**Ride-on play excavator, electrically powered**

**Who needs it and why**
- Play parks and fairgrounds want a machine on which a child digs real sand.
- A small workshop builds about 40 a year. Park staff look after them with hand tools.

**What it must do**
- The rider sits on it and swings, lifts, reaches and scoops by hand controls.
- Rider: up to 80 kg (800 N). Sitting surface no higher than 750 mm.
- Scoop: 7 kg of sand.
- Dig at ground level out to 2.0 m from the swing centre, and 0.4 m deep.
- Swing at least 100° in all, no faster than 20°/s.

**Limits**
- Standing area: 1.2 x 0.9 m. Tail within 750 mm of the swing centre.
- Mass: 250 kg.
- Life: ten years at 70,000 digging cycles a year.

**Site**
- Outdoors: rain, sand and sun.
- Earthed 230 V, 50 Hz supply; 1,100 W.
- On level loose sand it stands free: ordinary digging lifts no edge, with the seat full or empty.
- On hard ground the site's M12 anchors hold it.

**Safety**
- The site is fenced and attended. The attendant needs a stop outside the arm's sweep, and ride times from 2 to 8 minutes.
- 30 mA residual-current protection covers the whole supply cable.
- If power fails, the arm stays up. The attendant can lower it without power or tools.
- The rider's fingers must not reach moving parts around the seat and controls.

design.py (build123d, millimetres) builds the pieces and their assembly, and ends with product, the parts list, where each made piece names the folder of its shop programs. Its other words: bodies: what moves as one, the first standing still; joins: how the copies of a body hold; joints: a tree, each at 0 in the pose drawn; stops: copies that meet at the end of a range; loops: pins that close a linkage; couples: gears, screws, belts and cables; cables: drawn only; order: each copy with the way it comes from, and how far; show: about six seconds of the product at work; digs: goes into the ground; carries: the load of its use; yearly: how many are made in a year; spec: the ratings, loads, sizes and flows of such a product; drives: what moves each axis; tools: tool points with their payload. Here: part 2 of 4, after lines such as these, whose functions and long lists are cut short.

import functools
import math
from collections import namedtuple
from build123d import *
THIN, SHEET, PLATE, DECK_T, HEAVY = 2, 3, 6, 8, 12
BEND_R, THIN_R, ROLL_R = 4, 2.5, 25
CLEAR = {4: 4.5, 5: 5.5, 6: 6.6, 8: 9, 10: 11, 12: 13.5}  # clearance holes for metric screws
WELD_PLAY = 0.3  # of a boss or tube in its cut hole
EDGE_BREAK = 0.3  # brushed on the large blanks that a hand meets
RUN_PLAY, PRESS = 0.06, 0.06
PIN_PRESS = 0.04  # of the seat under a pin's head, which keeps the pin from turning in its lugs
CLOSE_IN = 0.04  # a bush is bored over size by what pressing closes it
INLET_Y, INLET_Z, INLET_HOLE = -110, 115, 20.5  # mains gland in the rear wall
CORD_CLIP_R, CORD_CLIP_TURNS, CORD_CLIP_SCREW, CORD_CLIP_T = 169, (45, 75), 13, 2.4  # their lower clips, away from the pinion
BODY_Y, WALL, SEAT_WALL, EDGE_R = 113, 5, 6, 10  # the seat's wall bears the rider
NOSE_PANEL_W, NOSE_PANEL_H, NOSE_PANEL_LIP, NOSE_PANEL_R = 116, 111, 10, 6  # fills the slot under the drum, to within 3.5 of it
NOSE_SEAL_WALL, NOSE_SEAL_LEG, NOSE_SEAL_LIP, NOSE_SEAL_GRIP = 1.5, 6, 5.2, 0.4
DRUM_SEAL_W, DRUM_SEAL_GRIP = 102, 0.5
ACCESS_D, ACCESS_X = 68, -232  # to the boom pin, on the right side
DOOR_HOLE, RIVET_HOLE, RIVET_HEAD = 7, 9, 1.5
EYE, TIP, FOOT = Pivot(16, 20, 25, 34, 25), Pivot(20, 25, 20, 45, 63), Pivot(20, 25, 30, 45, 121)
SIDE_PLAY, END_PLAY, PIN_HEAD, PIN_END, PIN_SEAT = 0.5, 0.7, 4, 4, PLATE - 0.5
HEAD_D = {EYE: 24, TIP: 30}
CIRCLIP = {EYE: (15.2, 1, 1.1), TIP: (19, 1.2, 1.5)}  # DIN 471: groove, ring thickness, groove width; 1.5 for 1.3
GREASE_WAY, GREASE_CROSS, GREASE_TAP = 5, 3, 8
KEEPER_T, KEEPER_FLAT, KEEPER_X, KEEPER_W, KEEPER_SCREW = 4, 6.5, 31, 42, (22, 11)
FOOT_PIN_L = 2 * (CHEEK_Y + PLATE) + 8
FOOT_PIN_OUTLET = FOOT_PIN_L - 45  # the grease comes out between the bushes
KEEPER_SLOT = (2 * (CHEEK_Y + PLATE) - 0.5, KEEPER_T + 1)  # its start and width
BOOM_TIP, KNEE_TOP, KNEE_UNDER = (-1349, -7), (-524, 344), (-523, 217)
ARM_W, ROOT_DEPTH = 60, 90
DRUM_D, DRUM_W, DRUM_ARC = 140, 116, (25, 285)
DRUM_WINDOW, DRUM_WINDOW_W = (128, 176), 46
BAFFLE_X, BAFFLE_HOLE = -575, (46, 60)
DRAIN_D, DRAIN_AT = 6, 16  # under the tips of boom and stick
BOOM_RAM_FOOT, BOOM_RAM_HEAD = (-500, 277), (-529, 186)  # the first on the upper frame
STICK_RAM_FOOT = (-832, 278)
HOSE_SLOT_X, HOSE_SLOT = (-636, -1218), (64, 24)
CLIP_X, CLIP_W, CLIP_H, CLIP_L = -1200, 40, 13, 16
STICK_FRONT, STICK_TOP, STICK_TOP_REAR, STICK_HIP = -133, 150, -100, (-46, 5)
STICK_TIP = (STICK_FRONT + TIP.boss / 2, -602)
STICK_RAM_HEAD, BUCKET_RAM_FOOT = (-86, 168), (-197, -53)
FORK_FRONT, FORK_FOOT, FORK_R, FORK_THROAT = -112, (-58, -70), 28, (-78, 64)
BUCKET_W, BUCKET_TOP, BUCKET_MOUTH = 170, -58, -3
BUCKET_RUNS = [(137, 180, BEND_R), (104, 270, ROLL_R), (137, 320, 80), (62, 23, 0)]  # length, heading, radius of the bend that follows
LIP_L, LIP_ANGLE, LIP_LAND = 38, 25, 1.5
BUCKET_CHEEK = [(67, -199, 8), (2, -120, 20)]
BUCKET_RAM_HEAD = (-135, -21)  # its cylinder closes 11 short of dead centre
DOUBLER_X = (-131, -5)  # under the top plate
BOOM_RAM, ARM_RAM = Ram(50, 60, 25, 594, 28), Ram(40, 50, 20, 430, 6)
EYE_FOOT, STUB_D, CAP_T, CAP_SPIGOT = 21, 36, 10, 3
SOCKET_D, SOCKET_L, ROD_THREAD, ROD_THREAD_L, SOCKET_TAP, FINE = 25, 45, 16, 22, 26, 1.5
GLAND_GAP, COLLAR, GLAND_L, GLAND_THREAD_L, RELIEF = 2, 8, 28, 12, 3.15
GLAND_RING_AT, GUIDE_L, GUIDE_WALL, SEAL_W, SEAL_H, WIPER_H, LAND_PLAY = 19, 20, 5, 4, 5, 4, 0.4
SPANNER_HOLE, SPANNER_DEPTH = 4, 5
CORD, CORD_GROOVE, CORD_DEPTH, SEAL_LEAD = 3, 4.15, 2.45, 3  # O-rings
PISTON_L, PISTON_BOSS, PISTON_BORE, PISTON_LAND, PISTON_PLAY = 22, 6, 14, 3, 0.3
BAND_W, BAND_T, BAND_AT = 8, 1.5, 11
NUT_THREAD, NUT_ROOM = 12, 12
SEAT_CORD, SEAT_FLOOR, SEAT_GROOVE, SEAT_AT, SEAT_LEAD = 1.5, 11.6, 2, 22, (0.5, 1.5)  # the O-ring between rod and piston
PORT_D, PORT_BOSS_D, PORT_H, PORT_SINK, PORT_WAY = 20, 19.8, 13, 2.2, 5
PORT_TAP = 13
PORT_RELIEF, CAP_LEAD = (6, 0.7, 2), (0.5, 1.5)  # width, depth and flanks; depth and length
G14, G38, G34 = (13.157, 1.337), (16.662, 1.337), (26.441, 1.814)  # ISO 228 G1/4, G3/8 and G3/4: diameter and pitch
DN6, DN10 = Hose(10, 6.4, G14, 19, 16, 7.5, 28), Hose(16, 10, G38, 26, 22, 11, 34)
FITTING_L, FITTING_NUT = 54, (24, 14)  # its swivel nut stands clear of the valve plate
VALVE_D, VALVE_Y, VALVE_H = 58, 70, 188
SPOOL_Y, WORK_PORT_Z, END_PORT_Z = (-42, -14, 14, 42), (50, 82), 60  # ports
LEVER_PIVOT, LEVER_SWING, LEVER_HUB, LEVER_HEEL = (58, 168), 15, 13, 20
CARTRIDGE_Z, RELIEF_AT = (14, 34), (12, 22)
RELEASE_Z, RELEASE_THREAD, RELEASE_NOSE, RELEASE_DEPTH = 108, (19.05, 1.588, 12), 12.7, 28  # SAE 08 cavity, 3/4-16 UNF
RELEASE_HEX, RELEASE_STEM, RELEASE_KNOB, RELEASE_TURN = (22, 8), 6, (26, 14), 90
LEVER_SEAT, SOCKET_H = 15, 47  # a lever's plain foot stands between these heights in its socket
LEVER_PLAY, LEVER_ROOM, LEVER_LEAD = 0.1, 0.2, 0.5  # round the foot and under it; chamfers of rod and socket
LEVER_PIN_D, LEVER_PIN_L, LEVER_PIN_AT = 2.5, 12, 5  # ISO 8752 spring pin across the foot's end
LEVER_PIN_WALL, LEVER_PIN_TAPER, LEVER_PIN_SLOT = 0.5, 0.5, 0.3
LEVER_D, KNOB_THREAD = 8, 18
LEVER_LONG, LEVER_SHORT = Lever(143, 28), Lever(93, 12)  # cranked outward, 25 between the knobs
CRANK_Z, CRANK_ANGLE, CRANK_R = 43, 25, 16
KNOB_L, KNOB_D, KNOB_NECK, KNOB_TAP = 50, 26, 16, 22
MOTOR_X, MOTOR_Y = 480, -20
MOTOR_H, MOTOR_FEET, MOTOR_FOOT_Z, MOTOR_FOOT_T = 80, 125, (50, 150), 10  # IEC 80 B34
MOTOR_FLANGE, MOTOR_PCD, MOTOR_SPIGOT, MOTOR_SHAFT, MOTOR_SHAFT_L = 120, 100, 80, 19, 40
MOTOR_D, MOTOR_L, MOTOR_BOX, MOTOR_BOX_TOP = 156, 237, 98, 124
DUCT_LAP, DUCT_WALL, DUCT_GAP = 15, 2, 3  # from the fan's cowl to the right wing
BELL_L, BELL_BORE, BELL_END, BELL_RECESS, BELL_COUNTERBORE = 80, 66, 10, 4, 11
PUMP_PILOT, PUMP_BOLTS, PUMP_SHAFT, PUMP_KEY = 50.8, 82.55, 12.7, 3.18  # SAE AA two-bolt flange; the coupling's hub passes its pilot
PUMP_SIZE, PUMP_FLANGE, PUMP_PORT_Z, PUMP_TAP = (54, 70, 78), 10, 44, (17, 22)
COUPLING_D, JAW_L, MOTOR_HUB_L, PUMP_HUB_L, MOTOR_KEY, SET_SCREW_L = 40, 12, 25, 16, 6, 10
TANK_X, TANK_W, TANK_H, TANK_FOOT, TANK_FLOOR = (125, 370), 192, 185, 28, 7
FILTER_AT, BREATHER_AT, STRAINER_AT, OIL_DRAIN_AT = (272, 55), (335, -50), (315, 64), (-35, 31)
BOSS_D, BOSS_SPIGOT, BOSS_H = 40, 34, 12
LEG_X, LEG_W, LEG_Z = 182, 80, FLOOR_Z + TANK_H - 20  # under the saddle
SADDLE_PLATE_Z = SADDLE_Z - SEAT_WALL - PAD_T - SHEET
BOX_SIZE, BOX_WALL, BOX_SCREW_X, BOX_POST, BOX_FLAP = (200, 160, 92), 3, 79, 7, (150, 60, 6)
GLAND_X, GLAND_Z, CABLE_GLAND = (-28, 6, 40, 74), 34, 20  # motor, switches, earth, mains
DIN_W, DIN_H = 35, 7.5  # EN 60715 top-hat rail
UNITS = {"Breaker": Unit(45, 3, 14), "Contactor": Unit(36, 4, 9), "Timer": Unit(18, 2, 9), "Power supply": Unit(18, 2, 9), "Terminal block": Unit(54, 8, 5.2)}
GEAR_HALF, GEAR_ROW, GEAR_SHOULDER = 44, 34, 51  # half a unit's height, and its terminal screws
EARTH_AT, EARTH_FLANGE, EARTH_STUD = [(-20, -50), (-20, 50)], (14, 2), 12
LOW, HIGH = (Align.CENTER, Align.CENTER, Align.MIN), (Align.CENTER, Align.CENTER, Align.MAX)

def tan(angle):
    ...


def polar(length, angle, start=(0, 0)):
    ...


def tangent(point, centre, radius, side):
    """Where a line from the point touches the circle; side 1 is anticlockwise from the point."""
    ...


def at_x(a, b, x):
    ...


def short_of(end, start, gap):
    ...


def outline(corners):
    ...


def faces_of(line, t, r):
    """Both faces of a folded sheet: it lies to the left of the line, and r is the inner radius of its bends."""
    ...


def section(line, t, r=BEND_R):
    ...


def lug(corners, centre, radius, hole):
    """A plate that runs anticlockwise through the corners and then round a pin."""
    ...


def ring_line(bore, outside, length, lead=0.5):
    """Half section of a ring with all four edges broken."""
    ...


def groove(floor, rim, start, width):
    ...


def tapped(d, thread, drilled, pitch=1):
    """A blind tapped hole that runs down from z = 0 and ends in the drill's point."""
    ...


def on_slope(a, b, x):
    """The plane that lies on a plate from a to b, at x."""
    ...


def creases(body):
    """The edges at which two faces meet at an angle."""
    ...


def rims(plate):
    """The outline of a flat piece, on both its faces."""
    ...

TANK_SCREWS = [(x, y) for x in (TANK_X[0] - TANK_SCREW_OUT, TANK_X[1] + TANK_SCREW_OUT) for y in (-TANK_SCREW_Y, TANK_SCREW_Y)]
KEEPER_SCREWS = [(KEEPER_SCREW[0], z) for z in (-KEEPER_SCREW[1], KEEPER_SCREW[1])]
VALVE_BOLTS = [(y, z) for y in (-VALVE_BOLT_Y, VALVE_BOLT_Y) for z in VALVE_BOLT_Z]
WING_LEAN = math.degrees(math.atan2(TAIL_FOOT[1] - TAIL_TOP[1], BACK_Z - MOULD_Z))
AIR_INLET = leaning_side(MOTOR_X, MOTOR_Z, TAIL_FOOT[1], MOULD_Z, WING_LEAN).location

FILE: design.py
def make_saddle_leg():
    with BuildPart() as leg:
        Box(LEG_W, SADDLE_PLATE_Z - LEG_Z, SHEET, align=(Align.CENTER, Align.MIN, Align.MIN))
    return leg.part


TANK_LINE = [(TANK_X[0] - TANK_FOOT, 0), (TANK_X[0] + THIN, 0), (TANK_X[0] + THIN, TANK_H - THIN),
             (TANK_X[1] - THIN, TANK_H - THIN), (TANK_X[1] - THIN, 0), (TANK_X[1] + TANK_FOOT, 0)]


def make_tank_hood():
    with BuildPart() as hood:
        extrude(Plane.XZ * section(TANK_LINE, THIN, THIN_R), TANK_W / 2, both=True)
        with Locations(*[(x, y, THIN) for x, y in TANK_SCREWS]):
            Hole(CLEAR[8] / 2, THIN)
        with Locations((*FILTER_AT, TANK_H), (*BREATHER_AT, TANK_H)):
            Hole((BOSS_SPIGOT + WELD_PLAY) / 2, THIN)
        with Locations(Plane.YZ.offset(TANK_X[1]) * Pos(*OIL_DRAIN_AT)):
            Cylinder((BOSS_SPIGOT + WELD_PLAY) / 2, 3 * THIN, mode=Mode.SUBTRACT)
    return hood.part


def make_tank_floor():
    with BuildPart() as floor:
        Box(TANK_X[1] - TANK_X[0] - 2 * THIN, TANK_W, THIN, align=LOW)
    return floor.part


def tank_wall(outlet):
    with BuildPart() as wall:
        with BuildSketch():
            add(outline([(TANK_X[0], TANK_FLOOR - 2), (TANK_X[1], TANK_FLOOR - 2), (TANK_X[1], TANK_H, THIN_R + THIN), (TANK_X[0], TANK_H, THIN_R + THIN)]))
            if outlet:
                with Locations(STRAINER_AT):
                    Circle((BOSS_SPIGOT + WELD_PLAY) / 2, mode=Mode.SUBTRACT)
        extrude(amount=THIN)
    return wall.part


def make_tank_side():
    return tank_wall(False)


def make_tank_outlet_side():
    return tank_wall(True)


def make_tank_boss():
    with BuildPart() as boss:
        Cylinder(BOSS_D / 2, BOSS_H, align=LOW)
        chamfer(boss.edges().sort_by(Axis.Z)[-1], 1)
        Cylinder(BOSS_SPIGOT / 2, 2 * THIN, align=HIGH)
        Hole(G34[0] / 2)
    return boss.part


def tank_insert(body_d, body_l, dip_d, dip_l, port):
    """A bought unit that screws into a G3/4 boss: hexagon, body outside, tube inside, port on top."""
    with BuildPart() as unit:
        with BuildSketch():
            RegularPolygon(16, 6, major_radius=False)
        extrude(amount=14)
        Cylinder(G34[0] / 2, BOSS_H, align=HIGH)
        Cylinder(dip_d / 2, dip_l, align=HIGH)
        if body_l:
            with Locations((0, 0, 14)):
                Cylinder(body_d / 2, body_l, align=LOW)
            fillet(unit.edges().sort_by(Axis.Z)[-1], 5)
        Cylinder(4.5, dip_l, align=HIGH, mode=Mode.SUBTRACT)
        if port:
            with Locations((0, 0, 14 + body_l)):
                CounterBoreHole(4.5, port[0] / 2, PORT_TAP)
    return unit.part


FILTER_H, STRAINER_H = 94, 14


def make_return_filter():
    return tank_insert(60, FILTER_H - 14, 16, 140, G14)


def make_breather():
    return tank_insert(46, 30, 14, 110, None)


def make_strainer():
    return tank_insert(0, 0, 23, 110, G38)


def make_drain_cock():
    return tank_insert(14, 26, 23, BOSS_H, None)


def buffer_plate(size, stud):
    with BuildPart() as plate:
        Cylinder(size.d / 2 - 0.3, size.plate, align=LOW)
        Cylinder(size.thread / 2, stud, align=HIGH)
        chamfer(plate.edges().sort_by(Axis.Z)[0], 1)
    return plate.part


def buffer_rubber(size, plates):
    with BuildPart() as rubber:
        Cylinder(size.d / 2, size.h - plates * size.plate, align=LOW)
    return rubber.part


def make_motor():
    fins_front, fins_back = -42, -175
    with BuildPart() as motor:
        with BuildSketch(Plane.XY.offset(fins_front)):
            Circle(68)
            with PolarLocations(70, 23, -20, 230):
                Rectangle(16, 3)
        extrude(amount=fins_back - fins_front)
        Cylinder(MOTOR_FLANGE / 2, -fins_front, align=HIGH)
        Cylinder((MOTOR_SPIGOT - RUN_PLAY) / 2, 3, align=LOW)
        with Locations((0, 0, fins_back)):
            Cylinder(MOTOR_D / 2, MOTOR_L + fins_back, align=HIGH)  # fan cowl
        with Locations((0, 0, -MOTOR_L)), GridLocations(14, 0, 7, 1):
            Box(7, 90, 6, mode=Mode.SUBTRACT)  # its grille
        with Locations((0, MOTOR_BOX_TOP, -100)):
            Box(MOTOR_BOX, 64, MOTOR_BOX, align=(Align.CENTER, Align.MAX, Align.CENTER))  # terminals and run capacitor
        with Locations((0, -MOTOR_H, -sum(MOTOR_FOOT_Z) / 2)):
            Box(MOTOR_FEET + 28, MOTOR_FOOT_T, 128, align=(Align.CENTER, Align.MIN, Align.CENTER))
            Box(70, 24, 110, align=(Align.CENTER, Align.MIN, Align.CENTER))
        with Locations(*[(x, -MOTOR_H, -z) for x in (-MOTOR_FEET / 2, MOTOR_FEET / 2) for z in MOTOR_FOOT_Z]):
            Cylinder(5, 2 * MOTOR_FOOT_T, rotation=(90, 0, 0), mode=Mode.SUBTRACT)
        with PolarLocations(MOTOR_PCD / 2, 4, 45):
            Cylinder(6 / 2, 14, align=HIGH, mode=Mode.SUBTRACT)  # M6
        Cylinder(MOTOR_SHAFT / 2 + 0.05, 400, mode=Mode.SUBTRACT)
    return motor.part


def make_fan_duct():
    """It stands on the end of the cowl, and is cut off along the wing's wall: the fan draws only outside air."""
    reach = AIR_INLET.position.Y - SEAT_WALL - DUCT_GAP - MOTOR_Y - MOTOR_L
    with BuildPart() as duct:
        with Locations((0, 0, -DUCT_LAP)):
            Cylinder(MOTOR_D / 2 + DUCT_WALL, reach + 2 * DUCT_LAP, align=LOW)
        with Locations((0, 0, -DUCT_LAP / 2)):
            Cylinder(MOTOR_D / 2 + DUCT_WALL + 0.7, 9)  # its clip
        Hole(MOTOR_D / 2 - 0.04)
        split(bisect_by=Plane((0, 0, reach), z_dir=(0, -tan(WING_LEAN), 1)), keep=Keep.BOTTOM)
    return duct.part


def keyed_shaft(d, inside, outside, key):
    with BuildPart() as shaft:
        Cylinder(d / 2, outside, align=LOW)
        Cylinder(d / 2, inside, align=HIGH)
        with Locations((0, 0, outside - 2)):
            Box(d / 2 + 0.4 * key, key, outside / 2, align=(Align.MIN, Align.CENTER, Align.MAX))
    return shaft.part


def set_screw_seat(bore, length):
    return Pos(0, bore / 2 + SET_SCREW_L, -length / 2) * Rot(-90, 0, 0)


def coupling_hub(bore, length, key):
    """Its jaws stand on z = 0, its boss runs down."""
    with BuildPart() as hub:
        Cylinder(COUPLING_D / 2, length, align=HIGH)
        with PolarLocations(0, 2, 67.5):
            Cylinder(COUPLING_D / 2, JAW_L - 1, arc_size=45, align=None)
        Cylinder(10.5, JAW_L, align=LOW, mode=Mode.SUBTRACT)
        Hole(bore / 2 + 0.01)
        Box(bore / 2 + 0.45 * key, key + 0.02, length, align=(Align.MIN, Align.CENTER, Align.MAX), mode=Mode.SUBTRACT)
        with Locations((0, 0, -length / 2)):
            Cylinder(5 / 2, COUPLING_D, rotation=(-90, 0, 0), align=LOW, mode=Mode.SUBTRACT)  # M5
    return hub.part


def make_spider():
    with BuildPart() as spider:
        with PolarLocations(0, 4, 22.5):
            Cylinder(COUPLING_D / 2, JAW_L, arc_size=45, align=None)
        Cylinder(10, JAW_L, align=LOW)
        Hole(4)
    return spider.part


def make_bell_housing():
    flange, bore = MOTOR_FLANGE / 2, BELL_BORE / 2
    with BuildPart() as bell:
        with BuildSketch(Plane.XZ):
            Polygon((MOTOR_SPIGOT / 2 + 0.5, 0), (flange, 0), (flange, BELL_L), (PUMP_PILOT / 2 + 0.5, BELL_L),
                    (PUMP_PILOT / 2, BELL_L - 0.5), (PUMP_PILOT / 2, BELL_L - BELL_END), (bore, BELL_L - BELL_END), (bore, BELL_RECESS),
                    (MOTOR_SPIGOT / 2, BELL_RECESS), (MOTOR_SPIGOT / 2, 0.5), align=None)
        revolve(axis=Axis.Z)
        with Locations((0, 0, BELL_L)), PolarLocations(MOTOR_PCD / 2, 4, 45):
            CounterBoreHole(CLEAR[6] / 2, BELL_COUNTERBORE / 2, BELL_L - BELL_END)
        with Locations((0, 0, BELL_L)), PolarLocations(PUMP_BOLTS / 2, 2):
            add(tapped(8, *PUMP_TAP, 1.2), mode=Mode.SUBTRACT)
    return bell.part


def make_pump():
    with BuildPart() as pump:
        with BuildSketch():
            RectangleRounded(*PUMP_SIZE[:2], 12)
        extrude(amount=PUMP_SIZE[2])
        with BuildSketch():
            Circle(PUMP_PILOT / 2 + 7)
            SlotCenterToCenter(PUMP_BOLTS, 22)
            with GridLocations(PUMP_BOLTS, 0, 2, 1):
                Circle(CLEAR[8] / 2, mode=Mode.SUBTRACT)
        extrude(amount=PUMP_FLANGE)
        Cylinder((PUMP_PILOT - RUN_PLAY) / 2, 6, align=HIGH)
        Cylinder(PUMP_SHAFT / 2 + 0.05, 120, mode=Mode.SUBTRACT)
        for side, port in ((-1, G38), (1, G14)):  # suction and pressure
            with Locations(Location((0, side * PUMP_SIZE[1] / 2, PUMP_PORT_Z), (side * 90, 0, 0))):
                Cylinder(port[0] / 2, PORT_TAP, align=LOW, mode=Mode.SUBTRACT)
    return pump.part


# Valve and levers

LEVER_SLOT = LEVER_HUB + 0.4
RELEASE_SEATS = [Plane.YZ.offset(VALVE_D).location * Pos(y, RELEASE_Z) for y in SPOOL_Y[1::2]]


def make_valve():
    pivot_x, pivot_z = LEVER_PIVOT
    with BuildPart() as valve:
        Box(VALVE_D, 2 * VALVE_Y, VALVE_H - 52, align=(Align.MIN, Align.CENTER, Align.MIN))
        with BuildSketch(Plane.XZ):  # lever box
            add(outline([(0, VALVE_H - 52), (VALVE_D + 6, VALVE_H - 52), (VALVE_D + 6, VALVE_H - 8, 5), (24, VALVE_H, 10), (0, VALVE_H, 5)]))
        extrude(amount=VALVE_Y - 2, both=True)
        with Locations(*[(VALVE_D / 2, y, 0) for y in SPOOL_Y]):
            Cylinder(12, 34, align=HIGH)  # centring springs
        with Locations((RELIEF_AT[0], VALVE_Y, RELIEF_AT[1])):
            Cylinder(10, 36, rotation=(90, 0, 0))  # main relief valve, its adjuster toward the switch panel
        with Locations(*[Plane.YZ.offset(VALVE_D) * Pos(y, z) for y in SPOOL_Y[1::2] for z in CARTRIDGE_Z]):
            Cylinder(8, 12, align=LOW)  # load-holding and port relief valves of stick and boom
        with Locations(*RELEASE_SEATS):
            CounterBoreHole(RELEASE_NOSE / 2, RELEASE_THREAD[0] / 2, RELEASE_THREAD[2] + 2, RELEASE_DEPTH + 1)
        for y in SPOOL_Y:
            with BuildSketch(Plane.XZ.offset(-y)):
                with Locations(LEVER_PIVOT):
                    Circle(7.6)
                    for lean in (-LEVER_SWING, 0, LEVER_SWING):
                        Rectangle(LEVER_HUB, 2 * LEVER_HEEL + 6, rotation=lean)
            extrude(amount=LEVER_SLOT / 2, both=True, mode=Mode.SUBTRACT)
        with Locations((pivot_x, 0, pivot_z)):
            Cylinder(3, 2 * VALVE_Y - 10, rotation=(90, 0, 0))  # the levers' axle
        with Locations(*[Plane.YZ * Pos(y, z) for y in SPOOL_Y for z in WORK_PORT_Z]):
            Cylinder(G14[0] / 2, PORT_TAP, align=LOW, mode=Mode.SUBTRACT)
        with Locations(*[Location((VALVE_D / 2, side * VALVE_Y, END_PORT_Z), (side * 90, 0, 0)) for side in (-1, 1)]):
            Cylinder(G14[0] / 2, PORT_TAP, align=LOW, mode=Mode.SUBTRACT)
        with Locations(*[Plane.YZ * Pos(y, z) for y, z in VALVE_BOLTS]):
            Cylinder(8 / 2, 14, align=LOW, mode=Mode.SUBTRACT)  # M8
    return valve.part


def make_lever_socket():
    with BuildPart() as socket:
        with BuildSketch(Plane.XZ):
            Circle(7.5)
            with Locations((0, -LEVER_HEEL)):
                Rectangle(LEVER_HUB, LEVER_HEEL + SOCKET_H, align=(Align.CENTER, Align.MIN))
            Circle(3.03, mode=Mode.SUBTRACT)
        extrude(amount=LEVER_HUB / 2, both=True)
        with Locations((0, 0, SOCKET_H)):
            CounterSinkHole((LEVER_D + LEVER_PLAY) / 2, (LEVER_D + LEVER_PLAY) / 2 + LEVER_LEAD, SOCKET_H - LEVER_SEAT + LEVER_ROOM, 90)
        with Locations(Plane.YZ * Pos(0, LEVER_SEAT + LEVER_PIN_AT)):
            Hole(LEVER_PIN_D / 2)
    return socket.part


def make_lever_pin():
    with BuildPart() as pin:
        Cylinder(LEVER_PIN_D / 2, LEVER_PIN_L, align=HIGH)
        chamfer(pin.edges().filter_by(GeomType.CIRCLE), LEVER_PIN_TAPER, LEVER_PIN_WALL / 2)
        Hole(LEVER_PIN_D / 2 - LEVER_PIN_WALL)
        Box(LEVER_PIN_SLOT, LEVER_PIN_D, LEVER_PIN_L, align=(Align.CENTER, Align.MAX, Align.MAX), mode=Mode.SUBTRACT)
    return pin.part


def make_release_valve():
    """Opened, it joins both ports of a cylinder to the tank through an orifice, past the load-holding checks."""
    (flats, high), (d, _, length) = RELEASE_HEX, RELEASE_THREAD
    with BuildPart() as body:
        with BuildSketch():
            RegularPolygon(flats / 2, 6, major_radius=False)
        extrude(amount=high)
        Cylinder(d / 2, length, align=HIGH)
        Cylinder((RELEASE_NOSE - RUN_PLAY) / 2, RELEASE_DEPTH, align=HIGH)
        with Locations((0, 0, high)):
            Hole((RELEASE_STEM + RUN_PLAY) / 2, high + RELEASE_DEPTH - 4)
        with Locations((0, 0, high / 4)):
            Cylinder(RELEASE_STEM + 1, high / 2, arc_size=90 + RELEASE_TURN, align=None, mode=Mode.SUBTRACT)  # the stem's wing turns in here
    return body.part


def make_release_knob():
    (d, length), high = RELEASE_KNOB, RELEASE_HEX[1]
    with BuildPart() as knob:
        with Locations((0, 0, high + 1)):
            Cylinder(d / 2, length, align=LOW)
        fillet(knob.edges().sort_by(Axis.Z)[-1], 4)
        with Locations((0, 0, high)), PolarLocations(d / 2 + 2, 6):
            Cylinder(4, length + 2, align=LOW, mode=Mode.SUBTRACT)  # flutes
        with Locations((0, 0, high + 1)):
            Cylinder(RELEASE_STEM / 2, high + RELEASE_DEPTH - 3.1, align=HIGH)
        with Locations((0, 0, high / 4 + 0.05)):
            Cylinder(RELEASE_STEM + 0.9, high / 2 - 0.1, arc_size=90, align=None)  # wing
    return knob.part


def lever(size):
    """Cranked toward y, with M8 for the knob. The socket bears on the plain foot; a cross pin keeps it in and sets the crank's side."""
    with BuildPart() as rod:
        with BuildLine(Plane.YZ) as path:
            FilletPolyline((0, 0), (0, CRANK_Z), (size.crank, CRANK_Z + size.crank / tan(CRANK_ANGLE)), (size.crank, size.height), radius=CRANK_R)
        with BuildSketch():
            Circle(LEVER_D / 2)
        sweep(path=path.line)
        ends = rod.faces().filter_by(GeomType.PLANE)
        chamfer([end.edge() for end in ends], LEVER_LEAD)
        with Locations(Plane.YZ * Pos(0, LEVER_PIN_AT)):
            Hole(LEVER_PIN_D / 2)
    return rod.part


def make_long_lever():
    return lever(LEVER_LONG)


def make_short_lever():
    return lever(LEVER_SHORT)


KNOB_WAIST = polar(KNOB_D / 2, -10, (0, KNOB_L - KNOB_D / 2))


def make_knob():
    with BuildPart() as knob:
        with BuildSketch(Plane.XZ):
            with BuildLine():
                Polyline((0, KNOB_L), (0, 0), (KNOB_NECK / 2, 0), KNOB_WAIST)
                CenterArc((0, KNOB_L - KNOB_D / 2), KNOB_D / 2, -10, 100)
            make_face()
        revolve(axis=Axis.Z)
        add(tapped(LEVER_D, KNOB_TAP, KNOB_TAP + 5, 1.2), rotation=(180, 0, 0), mode=Mode.SUBTRACT)
    return knob.part


# Pins and bushes

def boss(pivot):
    with BuildPart() as tube:
        revolve(Plane.XZ * outline(ring_line(pivot.seat, pivot.boss, pivot.length)), Axis.Z)
    return tube.part


def make_tip_boss():
    return boss(TIP)


def make_foot_boss():
    return boss(FOOT)

def bush(pivot):
    with BuildPart() as sleeve:
        revolve(Plane.XZ * outline(ring_line(pivot.pin + CLOSE_IN, pivot.seat + PRESS, pivot.bush)), Axis.Z)
    return sleeve.part


def make_eye_bush():
    return bush(EYE)


def make_tip_bush():
    return bush(TIP)


def make_foot_bush():
    return bush(FOOT)


def grip(pivot):
    """From under the pin's head to its circlip."""
    return pivot.length + 2 * (SIDE_PLAY + PLATE) + END_PLAY


def pin(pivot, length, outlet, head=0):
    """Along z from under its head; the grease goes in at the far end and comes out by a cross hole."""
    r, seat = (pivot.pin - RUN_PLAY) / 2, (pivot.pin + PIN_PRESS) / 2
    headed = [(0, -PIN_HEAD), (head / 2 - 1, -PIN_HEAD), (head / 2, 1 - PIN_HEAD), (head / 2, 0), (seat, 0), (seat, PIN_SEAT), (r, PIN_SEAT)]
    foot = headed if head else [(0, 0), (r - 1, 0), (r, 1)]
    with BuildPart() as shaft:
        revolve(Plane.XZ * outline([*foot, (r, length - 1), (r - 1, length), (0, length)]), Axis.Z)
        if head:
            floor, _, width = CIRCLIP[pivot]
            revolve(Plane.XZ * groove(floor, pivot.pin, grip(pivot), width), Axis.Z, mode=Mode.SUBTRACT)
        else:
            with Locations((KEEPER_FLAT, 0, KEEPER_SLOT[0])):
                Box(pivot.pin, pivot.pin, KEEPER_SLOT[1], align=(Align.MIN, Align.CENTER, Align.MIN), mode=Mode.SUBTRACT)  # the keeper lies on this flat
        with Locations((0, 0, length)):
            add(tapped(6, GREASE_TAP, length - outlet + GREASE_CROSS), mode=Mode.SUBTRACT)
        with Locations((0, 0, outlet)):
            Cylinder(GREASE_CROSS / 2, 2 * pivot.pin, rotation=(0, 90, 0), mode=Mode.SUBTRACT)
    return shaft.part


def pin_length(pivot):
    return grip(pivot) + PIN_END


def headed_pin(pivot):
    return pin(pivot, pin_length(pivot), grip(pivot) / 2, HEAD_D[pivot])


def make_eye_pin():
    return headed_pin(EYE)


def make_tip_pin():
    return headed_pin(TIP)


def make_foot_pin():
    return pin(FOOT, FOOT_PIN_L, FOOT_PIN_OUTLET)


def make_keeper():
    with BuildPart() as keeper:
        with BuildSketch():
            with Locations((KEEPER_FLAT + 0.2, 0)):
                RectangleRounded(KEEPER_X - KEEPER_FLAT - 0.2, KEEPER_W, 4, align=(Align.MIN, Align.CENTER))
            with Locations(*KEEPER_SCREWS):
                Circle(CLEAR[6] / 2, mode=Mode.SUBTRACT)
        extrude(amount=KEEPER_T)
    return keeper.part


# Boom

def boom_edge(knee, side):
    """The outer face of the top (side 1) or bottom (side -1) plate, from the drum over the knee to the tip boss."""
    root, tip = tangent(knee, (0, 0), ROOT_DEPTH / 2, -side), tangent(knee, BOOM_TIP, TIP.boss / 2, side)
    gap = lambda radius, depth: math.sqrt(radius ** 2 - (depth / 2 - SHEET) ** 2) + 0.1
    return [short_of(root, knee, gap(DRUM_D / 2, ROOT_DEPTH)), knee, short_of(tip, knee, gap(TIP.boss / 2, TIP.boss))]


BOOM_TOP_LINE, BOOM_BOTTOM_LINE = boom_edge((*KNEE_TOP, ROLL_R), 1), boom_edge((*KNEE_UNDER, BEND_R), -1)[::-1]
BOX_W = ARM_W - 2 * SHEET
boom_top = functools.partial(on_slope, BOOM_TOP_LINE[2], KNEE_TOP)


def drain(line):
    """Lets out rain, and the air when the closed box is welded and its coat is baked."""
    return on_slope(line[0], line[1], line[0][0]).location * Pos(DRAIN_AT, 0)


def make_boom_side():
    top, bottom = faces_of(BOOM_TOP_LINE, SHEET, BEND_R)[0], faces_of(BOOM_BOTTOM_LINE, SHEET, BEND_R)[0]
    with BuildPart() as side:
        with BuildSketch():
            add(outline([short_of(top[0], top[1], -10), *top[1:], *bottom[:2], short_of(bottom[2], bottom[1], -10)]))
            Circle(DRUM_D / 2, mode=Mode.SUBTRACT)
            with Locations(BOOM_TIP):
                Circle(TIP.boss / 2, mode=Mode.SUBTRACT)
        extrude(amount=SHEET)
        chamfer(rims(side), EDGE_BREAK)
    return side.part


def make_boom_top():
    with BuildPart() as top:
        extrude(Plane.XZ * section(BOOM_TOP_LINE, SHEET), BOX_W / 2, both=True)
        with BuildSketch(*[boom_top(x) for x in HOSE_SLOT_X]):
            SlotOverall(*HOSE_SLOT)
        extrude(amount=-SHEET, mode=Mode.SUBTRACT)
        chamfer(creases(top.part), EDGE_BREAK)
    return top.part


def make_boom_bottom():
    with BuildPart() as bottom:
        extrude(Plane.XZ * section(BOOM_BOTTOM_LINE, SHEET), BOX_W / 2, both=True)
        chamfer(creases(bottom.part), EDGE_BREAK)
        with Locations(drain(BOOM_BOTTOM_LINE)):
            Cylinder(DRAIN_D / 2, SHEET, align=LOW, mode=Mode.SUBTRACT)
    return bottom.part


BAFFLE = boom_top(BAFFLE_X).offset(-SHEET)  # it hangs square from the top plate


def make_baffle():
    under = on_slope(BOOM_BOTTOM_LINE[0], KNEE_UNDER, BAFFLE_X).offset(SHEET)
    depth = (BAFFLE.origin - under.origin).dot(under.z_dir) / BAFFLE.z_dir.dot(under.z_dir) - 0.1
    with BuildPart() as baffle:
        with BuildSketch():
            Rectangle(depth, BOX_W, align=(Align.MIN, Align.CENTER))
            with Locations((depth / 2, 0)):
                RectangleRounded(BAFFLE_HOLE[1], BAFFLE_HOLE[0], 8, mode=Mode.SUBTRACT)
        extrude(amount=SHEET)
    return baffle.part


def make_drum_skin():
    with BuildPart() as skin:
        for (start, end), width, mode in ((DRUM_ARC, DRUM_W, Mode.ADD), (DRUM_WINDOW, DRUM_WINDOW_W, Mode.SUBTRACT)):
            with BuildSketch(Plane.XZ.rotated((0, 0, start))):
                with Locations(((DRUM_D - SHEET) / 2, 0)):
                    Rectangle(SHEET if mode == Mode.ADD else 2 * SHEET, width)
            revolve(axis=Axis.Z, revolution_arc=end - start, mode=mode)
    return skin.part


def make_drum_disc():
    with BuildPart() as disc:
        Cylinder(DRUM_D / 2 - SHEET - 0.1, PLATE, align=LOW)
        Hole((FOOT.boss + WELD_PLAY) / 2)
    return disc.part


def make_knee_lug():
    corners = [at_x(KNEE_UNDER, BOOM_BOTTOM_LINE[2], KNEE_UNDER[0] + 30), (*KNEE_UNDER, 10), at_x(KNEE_UNDER, BOOM_BOTTOM_LINE[0], KNEE_UNDER[0] - 36)]
    with BuildPart() as plate:
        extrude(lug(corners, BOOM_RAM_HEAD, EYE.boss / 2, EYE.pin), PLATE)
    return plate.part


def make_boom_lug():
    x, z = STICK_RAM_FOOT
    corners = [at_x(KNEE_TOP, BOOM_TOP_LINE[2], x + 8), at_x(KNEE_TOP, BOOM_TOP_LINE[2], x + 98), (x + 86, z - 2, 8)]
    with BuildPart() as plate:
        extrude(lug(corners, STICK_RAM_FOOT, EYE.boss / 2, EYE.pin), PLATE)
    return plate.part


CLIP_LINE = [(CLIP_W / 2, 0), (CLIP_W / 2, CLIP_H), (-CLIP_W / 2, CLIP_H), (-CLIP_W / 2, 0)]


def make_hose_clip():
    with BuildPart() as clip:
        extrude(Plane.XZ * section(CLIP_LINE, THIN, THIN_R), CLIP_L / 2, both=True)
    return clip.part


# Stick

TIP_GAP = math.sqrt((TIP.boss / 2) ** 2 - (TIP.boss / 2 - SHEET) ** 2) + 0.1
STICK_FRONT_LINE = [(STICK_TOP_REAR - 1, STICK_TOP), (STICK_FRONT, STICK_TOP), (STICK_FRONT, STICK_TIP[1] + TIP_GAP)]
STICK_REAR_LINE = [short_of(tangent(STICK_HIP, STICK_TIP, TIP.boss / 2, -1), STICK_HIP, TIP_GAP), (*STICK_HIP, ROLL_R),
                   short_of((STICK_TOP_REAR + 2, STICK_TOP), STICK_HIP, 1)]


def make_stick_side():
    front, rear = faces_of(STICK_FRONT_LINE, SHEET, BEND_R)[0], faces_of(STICK_REAR_LINE, SHEET, BEND_R)[0]
    with BuildPart() as side:
        with BuildSketch():
            add(outline([(STICK_TOP_REAR + 2, STICK_TOP), *front[1:], *rear[:2]]))
            with Locations(STICK_TIP):
                Circle(TIP.boss / 2, mode=Mode.SUBTRACT)
        extrude(amount=SHEET)
        chamfer(rims(side), EDGE_BREAK)
    return side.part


def make_stick_front():
    with BuildPart() as front:
        extrude(Plane.XZ * section(STICK_FRONT_LINE, SHEET), BOX_W / 2, both=True)
        chamfer(creases(front.part), EDGE_BREAK)
    return front.part


def make_stick_rear():
    with BuildPart() as rear:
        extrude(Plane.XZ * section(STICK_REAR_LINE, SHEET), BOX_W / 2, both=True)
        chamfer(creases(rear.part), EDGE_BREAK)
        with Locations(drain(STICK_REAR_LINE)):
            Cylinder(DRAIN_D / 2, SHEET, align=LOW, mode=Mode.SUBTRACT)
    return rear.part


def make_stick_doubler():
    """Under each cheek: it spreads the cheeks to the width of the boom's tip boss."""
    with BuildPart() as doubler:
        corners = [(FORK_FRONT, STICK_TOP - 6, 3), (FORK_FRONT, FORK_FOOT[1], 3), (*FORK_FOOT, 3), (FORK_FOOT[0] + 4, 8), (STICK_TOP_REAR, STICK_TOP - 6, 3)]
        extrude(outline(corners), THIN)
    return doubler.part


def make_stick_cheek():
    corners = [(*FORK_THROAT, 10), (STICK_TOP_REAR + 4, STICK_TOP, 4), (FORK_FRONT, STICK_TOP, 4), (FORK_FRONT, FORK_FOOT[1], 4), (*FORK_FOOT, 4)]
    with BuildPart() as cheek:
        extrude(lug(corners, (0, 0), FORK_R, TIP.pin), PLATE)
    return cheek.part


def make_tail_lug():
    top = (STICK_TOP_REAR + 2, STICK_TOP)
    corners = [(STICK_FRONT + 7, STICK_TOP + 12, 6), (STICK_FRONT + 7, STICK_TOP), top, short_of(top, STICK_HIP, 36)]
    with BuildPart() as plate:
        extrude(lug(corners, STICK_RAM_HEAD, EYE.boss / 2, EYE.pin), PLATE)
    return plate.part


def make_stick_lug():
    x, z = BUCKET_RAM_FOOT
    with BuildPart() as plate:
        extrude(lug([(STICK_FRONT, z), (STICK_FRONT, z + 88), (x + 30, z + 84, 8)], BUCKET_RAM_FOOT, EYE.boss / 2, EYE.pin), PLATE)
    return plate.part


# Bucket

BUCKET_LINE = [(BUCKET_MOUTH, BUCKET_TOP)]
for run, way, bend in BUCKET_RUNS:
    BUCKET_LINE.append((*polar(run, way, BUCKET_LINE[-1]), bend))
LIP_WAY = BUCKET_RUNS[-1][1]
LIP_EDGE = polar(LIP_L, LIP_WAY, BUCKET_LINE[-1])


def make_bucket_shell():
    with BuildPart() as shell:
        extrude(Plane.XZ * section(BUCKET_LINE, SHEET), BUCKET_W / 2 - SHEET, both=True)
    return shell.part


def make_bucket_doubler():
    with BuildPart() as doubler:
        Box(DOUBLER_X[1] - DOUBLER_X[0], BUCKET_W - 2 * SHEET, PLATE, align=LOW)
    return doubler.part


def make_bucket_side():
    with BuildPart() as side:
        extrude(outline([*faces_of(BUCKET_LINE, SHEET, BEND_R)[0][:-1], (*LIP_EDGE, 3), *BUCKET_CHEEK]), SHEET)
    return side.part


def make_bucket_lip():
    bevel = (PLATE - LIP_LAND) / tan(LIP_ANGLE)
    with BuildPart() as lip:
        extrude(Plane.XZ * outline([(0, 0), (LIP_L, 0), (LIP_L, LIP_LAND), (LIP_L - bevel, PLATE), (0, PLATE)]), BUCKET_W / 2 - SHEET, both=True)
    return lip.part


def make_bucket_ear():
    with BuildPart() as ear:
        extrude(lug([(BUCKET_MOUTH - 52, BUCKET_TOP), (BUCKET_MOUTH - 2, BUCKET_TOP)], (0, 0), TIP.boss / 2, TIP.pin), SHEET)
    return ear.part


def make_ear_collar():
    with BuildPart() as collar:
        Cylinder(TIP.boss / 2, PLATE - SHEET, align=LOW)
        Hole(TIP.pin / 2)
    return collar.part


def make_bucket_lug():
    x = BUCKET_RAM_HEAD[0]
    with BuildPart() as plate:
        extrude(lug([(x + 2, BUCKET_TOP), (x + 52, BUCKET_TOP)], BUCKET_RAM_HEAD, EYE.boss / 2, EYE.pin), PLATE)
    return plate.part


# Cylinders. Each piece stands along z, with its stations from its own lower end

def barrel_start(ram):
    return EYE_FOOT + ram.stub + CAP_T


def barrel_length(ram):
    return ram.closed - EYE_FOOT - SOCKET_L - GLAND_GAP - COLLAR - barrel_start(ram)


def rod_length(ram):
    """To the shoulder under the socket."""
    return barrel_length(ram) - CAP_SPIGOT + COLLAR + GLAND_GAP


ROD_SHOULDER = NUT_ROOM + PISTON_L + PISTON_BOSS


def stroke(ram):
    return barrel_length(ram) - CAP_SPIGOT - ROD_SHOULDER - GLAND_L


def ports(ram):
    """Along the barrel."""
    return CAP_SPIGOT + NUT_ROOM - PORT_WAY / 2, barrel_length(ram) - GLAND_L - PISTON_BOSS / 2


def gland_thread(ram):
    """M45 or M55, fine: wide enough for the seals to pass it unhurt."""
    return ram.bore + 5


def barrel_mouth(ram):
    """Behind the thread's relief, a cone leads the seals into the bore."""
    start = barrel_length(ram) - GLAND_THREAD_L - RELIEF
    return [(ram.bore / 2 + 1, start), (ram.bore / 2, start - SEAL_LEAD)]


def barrel_foot(ram):
    """A cone leads the hone and the cap's spigot into the bore."""
    return [(ram.bore / 2 + CAP_LEAD[0], 0), (ram.bore / 2, CAP_LEAD[1])]


def port_relief(ram):
    """The piston's seal passes the front port on its way in: the bore is widened there, so that the oil way's edge stands clear of it."""
    (width, depth, flank), r, z = PORT_RELIEF, ram.bore / 2, ports(ram)[1]
    return [(r, z + width / 2 + flank), (r + depth, z + width / 2), (r + depth, z - width / 2), (r, z - width / 2 - flank)]


def make_cylinder_eye():
    r = EYE.boss / 2
    with BuildPart() as eye:
        extrude(lug([(-SOCKET_D / 2, -EYE_FOOT), (SOCKET_D / 2, -EYE_FOOT)], (0, 0), r, EYE.seat), EYE.length)
    return eye.part


def cap_line(ram):
    r, spigot = ram.tube / 2, ram.bore / 2 - 0.1
    top = ram.stub + CAP_T
    return [(0, 0), (STUB_D / 2, 0), (STUB_D / 2, ram.stub), (r - 2, ram.stub), (r, ram.stub + 2), (r, top), (spigot, top),
            (spigot, top + CAP_SPIGOT - 0.5), (spigot - 0.5, top + CAP_SPIGOT), (0, top + CAP_SPIGOT)]


def cap(ram):
    with BuildPart() as base:
        revolve(Plane.XZ * outline(cap_line(ram)), Axis.Z)
    return base.part


def barrel(ram):
    length, thread = barrel_length(ram), gland_thread(ram)
    with BuildPart() as tube:
        Cylinder(ram.tube / 2, length, align=LOW)
        Hole(ram.bore / 2)
        with Locations((0, 0, length)):
            Hole(thread / 2, GLAND_THREAD_L)
        revolve(Plane.XZ * groove(ram.bore - 1, thread + 0.4, length - GLAND_THREAD_L - RELIEF, RELIEF), Axis.Z, mode=Mode.SUBTRACT)
        for line in (barrel_mouth(ram), port_relief(ram), barrel_foot(ram)):
            revolve(Plane.XZ * outline([*line, (0, line[-1][1]), (0, line[0][1])]), Axis.Z, mode=Mode.SUBTRACT)
        with Locations(*[Plane.YZ.offset(ram.tube / 2) * Pos(0, z) for z in ports(ram)]):
            Cylinder(PORT_D / 2, 2 * PORT_SINK, mode=Mode.SUBTRACT)
            Cylinder(PORT_WAY / 2, ram.tube / 2, mode=Mode.SUBTRACT)
    return tube.part


def gland_line(ram):
    """From the inner end outward."""
    pilot, thread, r = ram.bore / 2 - 0.05, gland_thread(ram) / 2, ram.tube / 2
    start = GLAND_L - GLAND_THREAD_L
    return [(pilot - 0.6, 0), (pilot, 1.5), (pilot, start), (thread - 1, start), (thread, start + 1), (thread, GLAND_L), (r, GLAND_L), (r, GLAND_L + COLLAR - 1), (r - 1, GLAND_L + COLLAR)]


def gland_bore(ram):
    """From the inner end outward: the seats of guide bush, rod seal and wiper."""
    guide, seal, land = ram.rod / 2 + GUIDE_WALL, ram.rod / 2 + SEAL_W, (ram.rod + LAND_PLAY) / 2
    floor, top = GUIDE_L + SEAL_H + 0.1, GLAND_L + COLLAR
    return [(guide + 0.5, 0), (guide, 0.5), (guide, GUIDE_L), (seal, GUIDE_L), (seal, floor), (land, floor), (land, top - WIPER_H), (seal, top - WIPER_H), (seal, top)]


def guide(ram):
    with BuildPart() as sleeve:
        revolve(Plane.XZ * outline(ring_line(ram.rod + CLOSE_IN, ram.rod + 2 * GUIDE_WALL + PRESS, GUIDE_L)), Axis.Z)
    return sleeve.part


GLAND_RING = GLAND_L - GLAND_RING_AT - CORD_GROOVE


def spanner_pcd(ram):
    return (ram.tube + ram.rod) / 2 + SEAL_W - 1


def gland(ram):
    top = GLAND_L + COLLAR
    with BuildPart() as head:
        revolve(Plane.XZ * outline([*gland_line(ram), *gland_bore(ram)[::-1]]), Axis.Z)
        for cut in (groove(ram.bore - 2 * CORD_DEPTH, ram.tube, GLAND_RING, CORD_GROOVE),
                    groove(gland_thread(ram) - 2.4, ram.tube + 1, GLAND_L - RELIEF, RELIEF)):
            revolve(Plane.XZ * cut, Axis.Z, mode=Mode.SUBTRACT)
        with Locations((0, 0, top)), PolarLocations(spanner_pcd(ram) / 2, 2, 90):
            Hole(SPANNER_HOLE / 2, SPANNER_DEPTH)
    return head.part


def piston_line(ram):
    r, neck = (ram.bore - PISTON_PLAY) / 2, ram.rod / 2 + 3
    return [(r - 1, 0), (r, 1), (r, PISTON_L - 1), (r - 1, PISTON_L), (neck, PISTON_L), (neck, PISTON_L + PISTON_BOSS)]


PISTON_MOUTH = [(PISTON_BORE / 2 + SEAT_LEAD[0], PISTON_L + PISTON_BOSS), (PISTON_BORE / 2, PISTON_L + PISTON_BOSS - SEAT_LEAD[1])]


def piston(ram):
    with BuildPart() as disc:
        revolve(Plane.XZ * outline([(PISTON_BORE / 2, 0), *piston_line(ram), *PISTON_MOUTH]), Axis.Z)
        revolve(Plane.XZ * groove(ram.bore - 2 * CORD_DEPTH, ram.bore, PISTON_LAND, CORD_GROOVE), Axis.Z, mode=Mode.SUBTRACT)
        revolve(Plane.XZ * groove(ram.bore - 2 * BAND_T - RUN_PLAY, ram.bore, BAND_AT, BAND_W), Axis.Z, mode=Mode.SUBTRACT)
    return disc.part


def rod_lines(ram):
    """The piston's end and the eye's end, each from its tip inward."""
    r, seat = (ram.rod - RUN_PLAY) / 2, (PISTON_BORE - RUN_PLAY) / 2
    nut, eye = NUT_THREAD / 2, ROD_THREAD / 2
    return ([(nut - 1.2, 0), (nut, 1.2), (nut, NUT_ROOM + RELIEF), (seat - 0.5, NUT_ROOM + RELIEF), (seat, NUT_ROOM + RELIEF + 0.5), (seat, ROD_SHOULDER), (r, ROD_SHOULDER)],
            [(eye - 1.2, 0), (eye, 1.2), (eye, ROD_THREAD_L), (r - 0.8, ROD_THREAD_L), (r, ROD_THREAD_L + 2)])


def rod(ram):
    inner, outer = rod_lines(ram)
    length = rod_length(ram) + ROD_THREAD_L
    with BuildPart() as bar:
        revolve(Plane.XZ * outline([(0, 0), *inner, *[(r, length - z) for r, z in outer[::-1]], (0, length)]), Axis.Z)
        revolve(Plane.XZ * groove(NUT_THREAD - 2.6, NUT_THREAD + 1, NUT_ROOM, RELIEF), Axis.Z, mode=Mode.SUBTRACT)
        revolve(Plane.XZ * groove(SEAT_FLOOR, PISTON_BORE, SEAT_AT, SEAT_GROOVE), Axis.Z, mode=Mode.SUBTRACT)
        revolve(Plane.XZ * groove(ROD_THREAD - 2.4, ROD_THREAD + 1, rod_length(ram), RELIEF), Axis.Z, mode=Mode.SUBTRACT)
    return bar.part


def make_rod_socket():
    with BuildPart() as socket:
        Cylinder(SOCKET_D / 2, SOCKET_L, align=LOW)
        chamfer(socket.edges().sort_by(Axis.Z)[0], 1)
        add(tapped(ROD_THREAD, SOCKET_TAP, SOCKET_TAP + 4, FINE), rotation=(180, 0, 0), mode=Mode.SUBTRACT)
    return socket.part


def make_port_boss():
    with BuildPart() as port:
        Cylinder(PORT_BOSS_D / 2, PORT_H, align=LOW)
        chamfer(port.edges().sort_by(Axis.Z)[-1], 0.5)
        Hole(G14[0] / 2)
    return port.part


def make_boom_cap():
    return cap(BOOM_RAM)


def make_arm_cap():
    return cap(ARM_RAM)


def make_boom_barrel():
    return barrel(BOOM_RAM)


def make_arm_barrel():
    return barrel(ARM_RAM)


def make_boom_gland():
    return gland(BOOM_RAM)


def make_arm_gland():
    return gland(ARM_RAM)


def make_boom_guide():
    return guide(BOOM_RAM)


def make_arm_guide():
    return guide(ARM_RAM)


def make_boom_piston():
    return piston(BOOM_RAM)


def make_arm_piston():
    return piston(ARM_RAM)


def make_boom_rod():
    return rod(BOOM_RAM)


def make_arm_rod():
    return rod(ARM_RAM)


# Bought parts

def o_ring(ram):
    with BuildPart() as ring:
        Torus(ram.bore / 2 - CORD_DEPTH + CORD / 2 - 0.05, CORD / 2)
    return ring.part


def make_seat_seal():
    with BuildPart() as ring:
        Torus((11 + SEAT_CORD) / 2, SEAT_CORD / 2)
    return ring.part


def wear_band(ram):
    outside = (ram.bore - RUN_PLAY) / 2
    with BuildPart() as ring:
        Cylinder(outside, BAND_W - 0.2, align=LOW)
        Hole(outside - BAND_T)
        Box(ram.bore, 2, BAND_W, align=(Align.MIN, Align.CENTER, Align.MIN), mode=Mode.SUBTRACT)
    return ring.part


def rod_seal(ram):
    """A U-cup; its lips point down, toward the oil."""
    a, b = ram.rod / 2 - 0.3, ram.rod / 2 + SEAL_W + 0.3
    with BuildPart() as seal:
        with BuildSketch(Plane.XZ):
            Polygon((a + 0.4, SEAL_H), (a, 1), (a + 0.8, 0), (a + 1.5, 0), ((a + b) / 2, 2.3), (b - 1.5, 0), (b - 0.8, 0), (b, 1), (b - 0.4, SEAL_H), align=None)
        revolve(axis=Axis.Z)
    return seal.part


def wiper(ram):
    a, b = ram.rod / 2 - 0.3, ram.rod / 2 + SEAL_W + 0.02
    with BuildPart() as ring:
        with BuildSketch(Plane.XZ):
            Polygon((a + 1, 0), (b, 0), (b, WIPER_H), (a + 2, WIPER_H), (a + 0.6, WIPER_H + 1.5), (a, WIPER_H + 1.5), (a + 1, WIPER_H - 1), align=None)
        revolve(axis=Axis.Z)
    return ring.part


def circlip(pivot):
    floor, thickness, _ = CIRCLIP[pivot]
    with BuildPart() as ring:
        with BuildSketch():
            with Locations((0, 0.5)):
                Circle(floor / 2 + 2)
            with Locations((-3.4, -floor / 2 - 1), (3.4, -floor / 2 - 1)):
                Circle(2.4)
                Circle(0.9, mode=Mode.SUBTRACT)
            Circle(floor / 2, mode=Mode.SUBTRACT)
            Rectangle(3.2, floor, align=(Align.CENTER, Align.MAX), mode=Mode.SUBTRACT)
        extrude(amount=thickness)
    return ring.part


def make_grease_nipple():
    with BuildPart() as nipple:
        with BuildSketch(Plane.XZ):
            Polygon((1, -5.5), (3, -5.5), (3, 3), (2.45, 4.4), (2.45, 5.8), (3.25, 6.8), (3.25, 7.9), (1.6, 10.5), (0, 10.5), (0, 3), (1, 3), align=None)
        revolve(axis=Axis.Z)
        with BuildSketch():
            RegularPolygon(3.5, 6, major_radius=False)
            Circle(1, mode=Mode.SUBTRACT)
        extrude(amount=3)
    return nipple.part


def banjo(hose):
    """Hollow bolt and ring; the hose's ferrule points along x."""
    with BuildPart() as fitting:
        Cylinder(hose.port[0] / 2, 10, align=HIGH)
        Cylinder(hose.ring / 2, 2 * hose.rise, align=LOW)
        with BuildSketch(Plane.XY.offset(2 * hose.rise)):
            RegularPolygon(hose.flats / 2, 6, major_radius=False)
        extrude(amount=5)
        with Locations(Plane.YZ * Pos(0, hose.rise)):
            Cylinder(hose.d / 2 + 2, hose.tail, align=LOW)
            Cylinder(hose.bore / 2, hose.tail, align=LOW, mode=Mode.SUBTRACT)
        with Locations((0, 0, 2 * hose.rise - 2)):
            Cylinder(hose.bore / 2 + 0.5, 2 * hose.rise + 8, align=HIGH, mode=Mode.SUBTRACT)
    return fitting.part


def make_hose_fitting():
    """An adaptor, and on it the hose's swivel nut and ferrule."""
    start, length = FITTING_NUT
    with BuildPart() as fitting:
        Cylinder(G14[0] / 2, 10, align=HIGH)
        for z, flats, high in ((0, 17, 10), (start, 19, length)):
            with BuildSketch(Plane.XY.offset(z)):
                RegularPolygon(flats / 2, 6, major_radius=False)
            extrude(amount=high)
        Cylinder(DN6.d / 2 + 2, FITTING_L, align=LOW)
        Hole(DN6.bore / 2)
    return fitting.part


SCREW_HEAD = {4: (7, 4, 3), 5: (8.5, 5, 4), 6: (10, 6, 5), 8: (13, 8, 6), 10: (16, 10, 8), 12: (18, 12, 10)}  # ISO 4762: across, high, key


def cap_screw(d, length):
    across, high, key = SCREW_HEAD[d]
    with BuildPart() as screw:
        Cylinder(across / 2, high, align=LOW)
        Cylinder(d / 2, length, align=HIGH)
        chamfer([screw.edges().sort_by(Axis.Z)[0], screw.edges().sort_by(Axis.Z)[-1]], 0.6)
        with BuildSketch(Plane.XY.offset(high)):
            RegularPolygon(key / 2, 6, major_radius=False)
        extrude(amount=-0.55 * high, mode=Mode.SUBTRACT)
    return screw.part


BUTTON_HEAD = {4: (7.6, 2.2, 2.5), 6: (10.5, 3.3, 4)}  # ISO 7380: across, high, key


def button_screw(d, length):
    across, high, key = BUTTON_HEAD[d]
    rim, crown = (across / 2, d / 12), (0.35 * d, high)
    with BuildPart() as screw:
        with BuildSketch(Plane.XZ):
            with BuildLine():
                Polyline(crown, (0, high), (0, -length), (0.4 * d, -length), (d / 2, 0.1 * d - length), (d / 2, 0), (across / 2, 0), rim)
                RadiusArc(rim, crown, -across / 2)
            make_face()
        revolve(axis=Axis.Z)
        with BuildSketch(Plane.XY.offset(high)):
            RegularPolygon(key / 2, 6, major_radius=False)
        extrude(amount=-0.6 * high, mode=Mode.SUBTRACT)
    return screw.part


def make_set_screw():
    with BuildPart() as screw:
        Cylinder(5 / 2, SET_SCREW_L, align=HIGH)
        chamfer(screw.edges().sort_by(Axis.Z)[0], 0.6)
        with BuildSketch():
            RegularPolygon(2.5 / 2, 6, major_radius=False)
        extrude(amount=-3.9, mode=Mode.SUBTRACT)
    return screw.part


def nut(d, flats, height):
    with BuildPart() as body:
        with BuildSketch():
            RegularPolygon(flats / 2, 6, major_radius=False)
            Circle(d / 2, mode=Mode.SUBTRACT)
        extrude(amount=height)
    return body.part


def make_mount_nut():
    with BuildPart() as body:
        add(nut(8, 13, 6.8))
        Cylinder(6.1, 9.2, align=LOW)  # with its nylon ring
        Hole(8 / 2)
    return body.part


def make_rivet_nut():
    """As it is before it is set."""
    with BuildPart() as body:
        Cylinder(13 / 2, RIVET_HEAD, align=LOW)
        Cylinder((RIVET_HOLE - 0.1) / 2, 16.5, align=HIGH)
        with Locations((0, 0, RIVET_HEAD)):
            CounterBoreHole(6 / 2, 7.2 / 2, 11.5)
    return body.part


def washer(bore, outside, thickness, teeth=0):
    with BuildPart() as ring:
        with BuildSketch():
            Circle(outside / 2)
            Circle(bore / 2, mode=Mode.SUBTRACT)
            if teeth:
                with PolarLocations(outside / 2, teeth):
                    Rectangle(2.4, 1.4, mode=Mode.SUBTRACT)
        extrude(amount=thickness)
    return ring.part


def make_access_plug():
    r = ACCESS_D / 2
    with BuildPart() as plug:
        with BuildSketch(Plane.XZ):
            Polygon((0, 2), (r + 2, 2), (r + 3, 0), (r - 0.1, 0), (r - 0.1, -WALL - 0.2), (r + 0.5, -WALL - 0.2), (r - 0.5, -WALL - 3), (r - 1.3, -WALL - 3), (r - 1.3, 0.6), (0, 0.6), align=None)
        revolve(axis=Axis.Z)
    return plug.part


def edge_guard(hole, length, barb):
    """Keeps cables and hoses off the edge of a hole."""
    r = hole / 2
    with BuildPart() as guard:
        with BuildSketch(Plane.XZ):
            Polygon((r - 0.6, 1.5), (r + 3, 1.5), (r + 3, 0), (r - 0.1, 0), (r - 0.1, -length - 0.2), (r + barb, -length - 0.2), (r + barb, -length - 1),
                    (r - 0.5, -length - 3), (r - 1.4, -length - 3), (r - 1.4, 0.7), align=None)
        revolve(axis=Axis.Z)
    return guard.part


def make_drum_seal():
    """It grips the rear edge of the drum's slot; its lip shuts the nip between cover and drum."""
    with BuildPart() as seal:
        with BuildSketch(Plane.XZ):
            Polygon((-2, 2), (-2, -WALL - 2), (-7.5, -18), (-6, -19), (0.5, -WALL - 2), (12, -WALL - 2), (12, DRUM_SEAL_GRIP - WALL), (0, DRUM_SEAL_GRIP - WALL),
                    (0, -DRUM_SEAL_GRIP), (12, -DRUM_SEAL_GRIP), (12, 2), align=None)
        extrude(amount=DRUM_SEAL_W / 2, both=True)
    return seal.part


def make_nose_seal():
    """It grips the nose panel's top edge, which lies at x = 0; its lip wipes the drum and shuts the nip."""
    wall, jaw, out = NOSE_SEAL_WALL, THIN / 2 - NOSE_SEAL_GRIP, THIN / 2 + NOSE_SEAL_WALL
    with BuildPart() as seal:
        with BuildSketch(Plane.XZ):
            Polygon((-NOSE_SEAL_LEG, -out), (wall, -out), (wall, -jaw), (NOSE_SEAL_LIP - 1, 0), (NOSE_SEAL_LIP, THIN / 2), (wall, out), (-NOSE_SEAL_LEG, out),
                    (-NOSE_SEAL_LEG, jaw), (0, jaw), (0, -jaw), (-NOSE_SEAL_LEG, -jaw), align=None)
        extrude(amount=NOSE_PANEL_W / 2, both=True)
    return seal.part


def clip_axis(d):
    return (d + CORD_CLIP_T) / 2 + 0.2


def cord_clip(d):
    with BuildPart() as clip:
        with BuildSketch(Plane.XZ):
            Rectangle(CORD_CLIP_SCREW + 5, CORD_CLIP_T, align=Align.MIN)
            with Locations((0, clip_axis(d))):
                Circle(clip_axis(d))
                Circle(clip_axis(d) - CORD_CLIP_T / 2, mode=Mode.SUBTRACT)
        extrude(amount=5, both=True)
        with Locations((CORD_CLIP_SCREW, 0, CORD_CLIP_T)):
            Hole(CLEAR[4] / 2)
    return clip.part


def make_cable_gland():
    with BuildPart() as body:
        with BuildSketch():
            RegularPolygon(12.5, 6, major_radius=False)
        extrude(amount=17)
        Cylinder(12, 27, align=LOW)
        fillet(body.edges().sort_by(Axis.Z)[-1], 4)
        Cylinder(CABLE_GLAND / 2, 8, align=HIGH)
        Hole(5.5)
    return body.part


BOX_POSTS = [(x * (BOX_SIZE[0] / 2 - BOX_POST), y * (BOX_SIZE[1] / 2 - BOX_POST)) for x in (-1, 1) for y in (-1, 1)]
BOX_GLANDS = [Pos(x, BOX_SIZE[1] / 2, GLAND_Z) * Rot(-90, 0, 0) for x in GLAND_X]


def make_switch_box():
    length, width, height = BOX_SIZE
    with BuildPart() as box:
        with BuildSketch():
            RectangleRounded(length, width, 5)
        extrude(amount=height)
        with Locations((0, 0, BOX_WALL)):
            Box(length - 2 * BOX_WALL, width - 2 * BOX_WALL, height, align=LOW, mode=Mode.SUBTRACT)
        with Locations(*[(x, y, height) for x, y in BOX_POSTS]):
            Box(9, 9, 20, align=HIGH)
            Hole(4 / 2, 14)  # M4
        with GridLocations(2 * BOX_SCREW_X, 0, 2, 1):
            Cylinder(CLEAR[5] / 2, BOX_WALL, align=LOW, mode=Mode.SUBTRACT)
        with Locations(*BOX_GLANDS):
            Cylinder(INLET_HOLE / 2, 2 * BOX_WALL, mode=Mode.SUBTRACT)
    return box.part


def make_box_lid():
    with BuildPart() as lid:
        with BuildSketch():
            RectangleRounded(*BOX_SIZE[:2], 5)
            with Locations(*BOX_POSTS):
                Circle(CLEAR[4] / 2, mode=Mode.SUBTRACT)
        extrude(amount=BOX_WALL)
        with Locations((0, 0, BOX_WALL)):
            Box(*BOX_FLAP, align=LOW)  # a clear flap over the breaker and the timer
            Box(BOX_FLAP[0] - 4, BOX_FLAP[1] - 4, 2 * BOX_FLAP[2] - 4, mode=Mode.SUBTRACT)
    return lid.part


def make_din_rail():
    half = [(13.5, 0), (13.5, DIN_H - 1), (DIN_W / 2, DIN_H - 1), (DIN_W / 2, DIN_H), (12.5, DIN_H), (12.5, 1)]
    with BuildPart() as rail:
        extrude(Plane.YZ * outline(half + [(-y, z) for y, z in half[::-1]]), BOX_SCREW_X + 11, both=True)
        with GridLocations(2 * BOX_SCREW_X, 0, 2, 1):
            Hole(CLEAR[5] / 2)
    return rail.part


def switchgear(name):
    """A unit of DIN 43880 outline, with the claws that clip it to the rail."""
    half = [(DIN_W / 2, DIN_H), (DIN_W / 2, DIN_H - 1), (DIN_W / 2 - 0.7, DIN_H - 1), (DIN_W / 2, DIN_H - 4), (GEAR_HALF, DIN_H - 4), (GEAR_HALF, GEAR_SHOULDER), (22.5, GEAR_SHOULDER), (22.5, 70)]
    width, ways, pitch = UNITS[name]
    with BuildPart() as unit:
        extrude(Plane.YZ * outline(half + [(-y, z) for y, z in half[::-1]]), width / 2 - 0.1, both=True)
        with Locations((0, 0, GEAR_SHOULDER)), GridLocations(pitch, 2 * GEAR_ROW, ways, 2):
            Hole(2, 3)
    return unit.part


def make_earth_stud():
    """Welded on, and capped while the frame is coated: the lug lies on its bare flange."""
    with BuildPart() as stud:
        Cylinder(EARTH_FLANGE[0] / 2, EARTH_FLANGE[1], align=LOW)
        Cylinder(6 / 2, EARTH_FLANGE[1] + EARTH_STUD, align=LOW)
        chamfer(stud.edges().sort_by(Axis.Z)[-1], 0.6)
    return stud.part

def make_earth_lug():
    with BuildPart() as terminal:
        with BuildSketch():
            Circle(6)
            Rectangle(14, 5, align=(Align.MIN, Align.CENTER))
            Circle(3.2, mode=Mode.SUBTRACT)
        extrude(amount=1)
        with Locations((16, 0, 2.5)):
            Cylinder(2.5, 10, rotation=(0, 90, 0))
    return terminal.part


def switch_head(actuator):
    with BuildPart() as head:
        Cylinder(29.5 / 2, 11, align=LOW)
        Cylinder(22 / 2, 14, align=HIGH)
        with Locations((0, 0, 11)):
            if actuator == "mushroom":
                Cylinder(9, 9, align=LOW)
                with Locations((0, 0, 9)):
                    Cylinder(20, 19, align=LOW)
                fillet(head.edges().sort_by(Axis.Z)[-1], 9)
            elif actuator == "key":
                Cylinder(9.5, 6, align=LOW)
                Box(2.4, 20, 31, align=LOW)
            else:
                Cylinder(11, 2, align=LOW)
    return head.part


def make_contact_block():
    """With the fixing ring that draws a switch's head against the wall."""
    with BuildPart() as block:
        Cylinder(29 / 2, 14, align=HIGH)
        Hole(22 / 2, 13)
        with Locations((0, 0, -14)):
            Box(30, 38, 28, align=HIGH)
    return block.part


PLUG_D, PLUG_L, PLUG_W, PLUG_BODY = 39, 135, 52, (18, 100)


def make_mains_plug():
    with BuildPart() as plug:
        with BuildSketch(Plane.XZ):
            Polygon((0, 0), (18.4, 0), (18.4, sum(PLUG_BODY)), (10, sum(PLUG_BODY)), (7, PLUG_L), (0, PLUG_L), align=None)
        revolve(axis=Axis.Z)
        with BuildSketch(Plane.XY.offset(PLUG_BODY[0])):
            RectangleRounded(PLUG_W, PLUG_D, 10)
        extrude(amount=PLUG_BODY[1])
        with Locations(*[Location((0, -PLUG_D / 2, z), (90, 0, 0)) for z in (55, 85)]):
            Cylinder(9, 3, align=LOW)  # on and off
        with GridLocations(19, 0, 2, 1):
            Cylinder(2.4, 19, align=HIGH)
    return plug.part


# Where things stand

FLIP = Rot(180, 0, 0)
Fitted = namedtuple("Fitted", "size out foot barrel gland rod piston head")
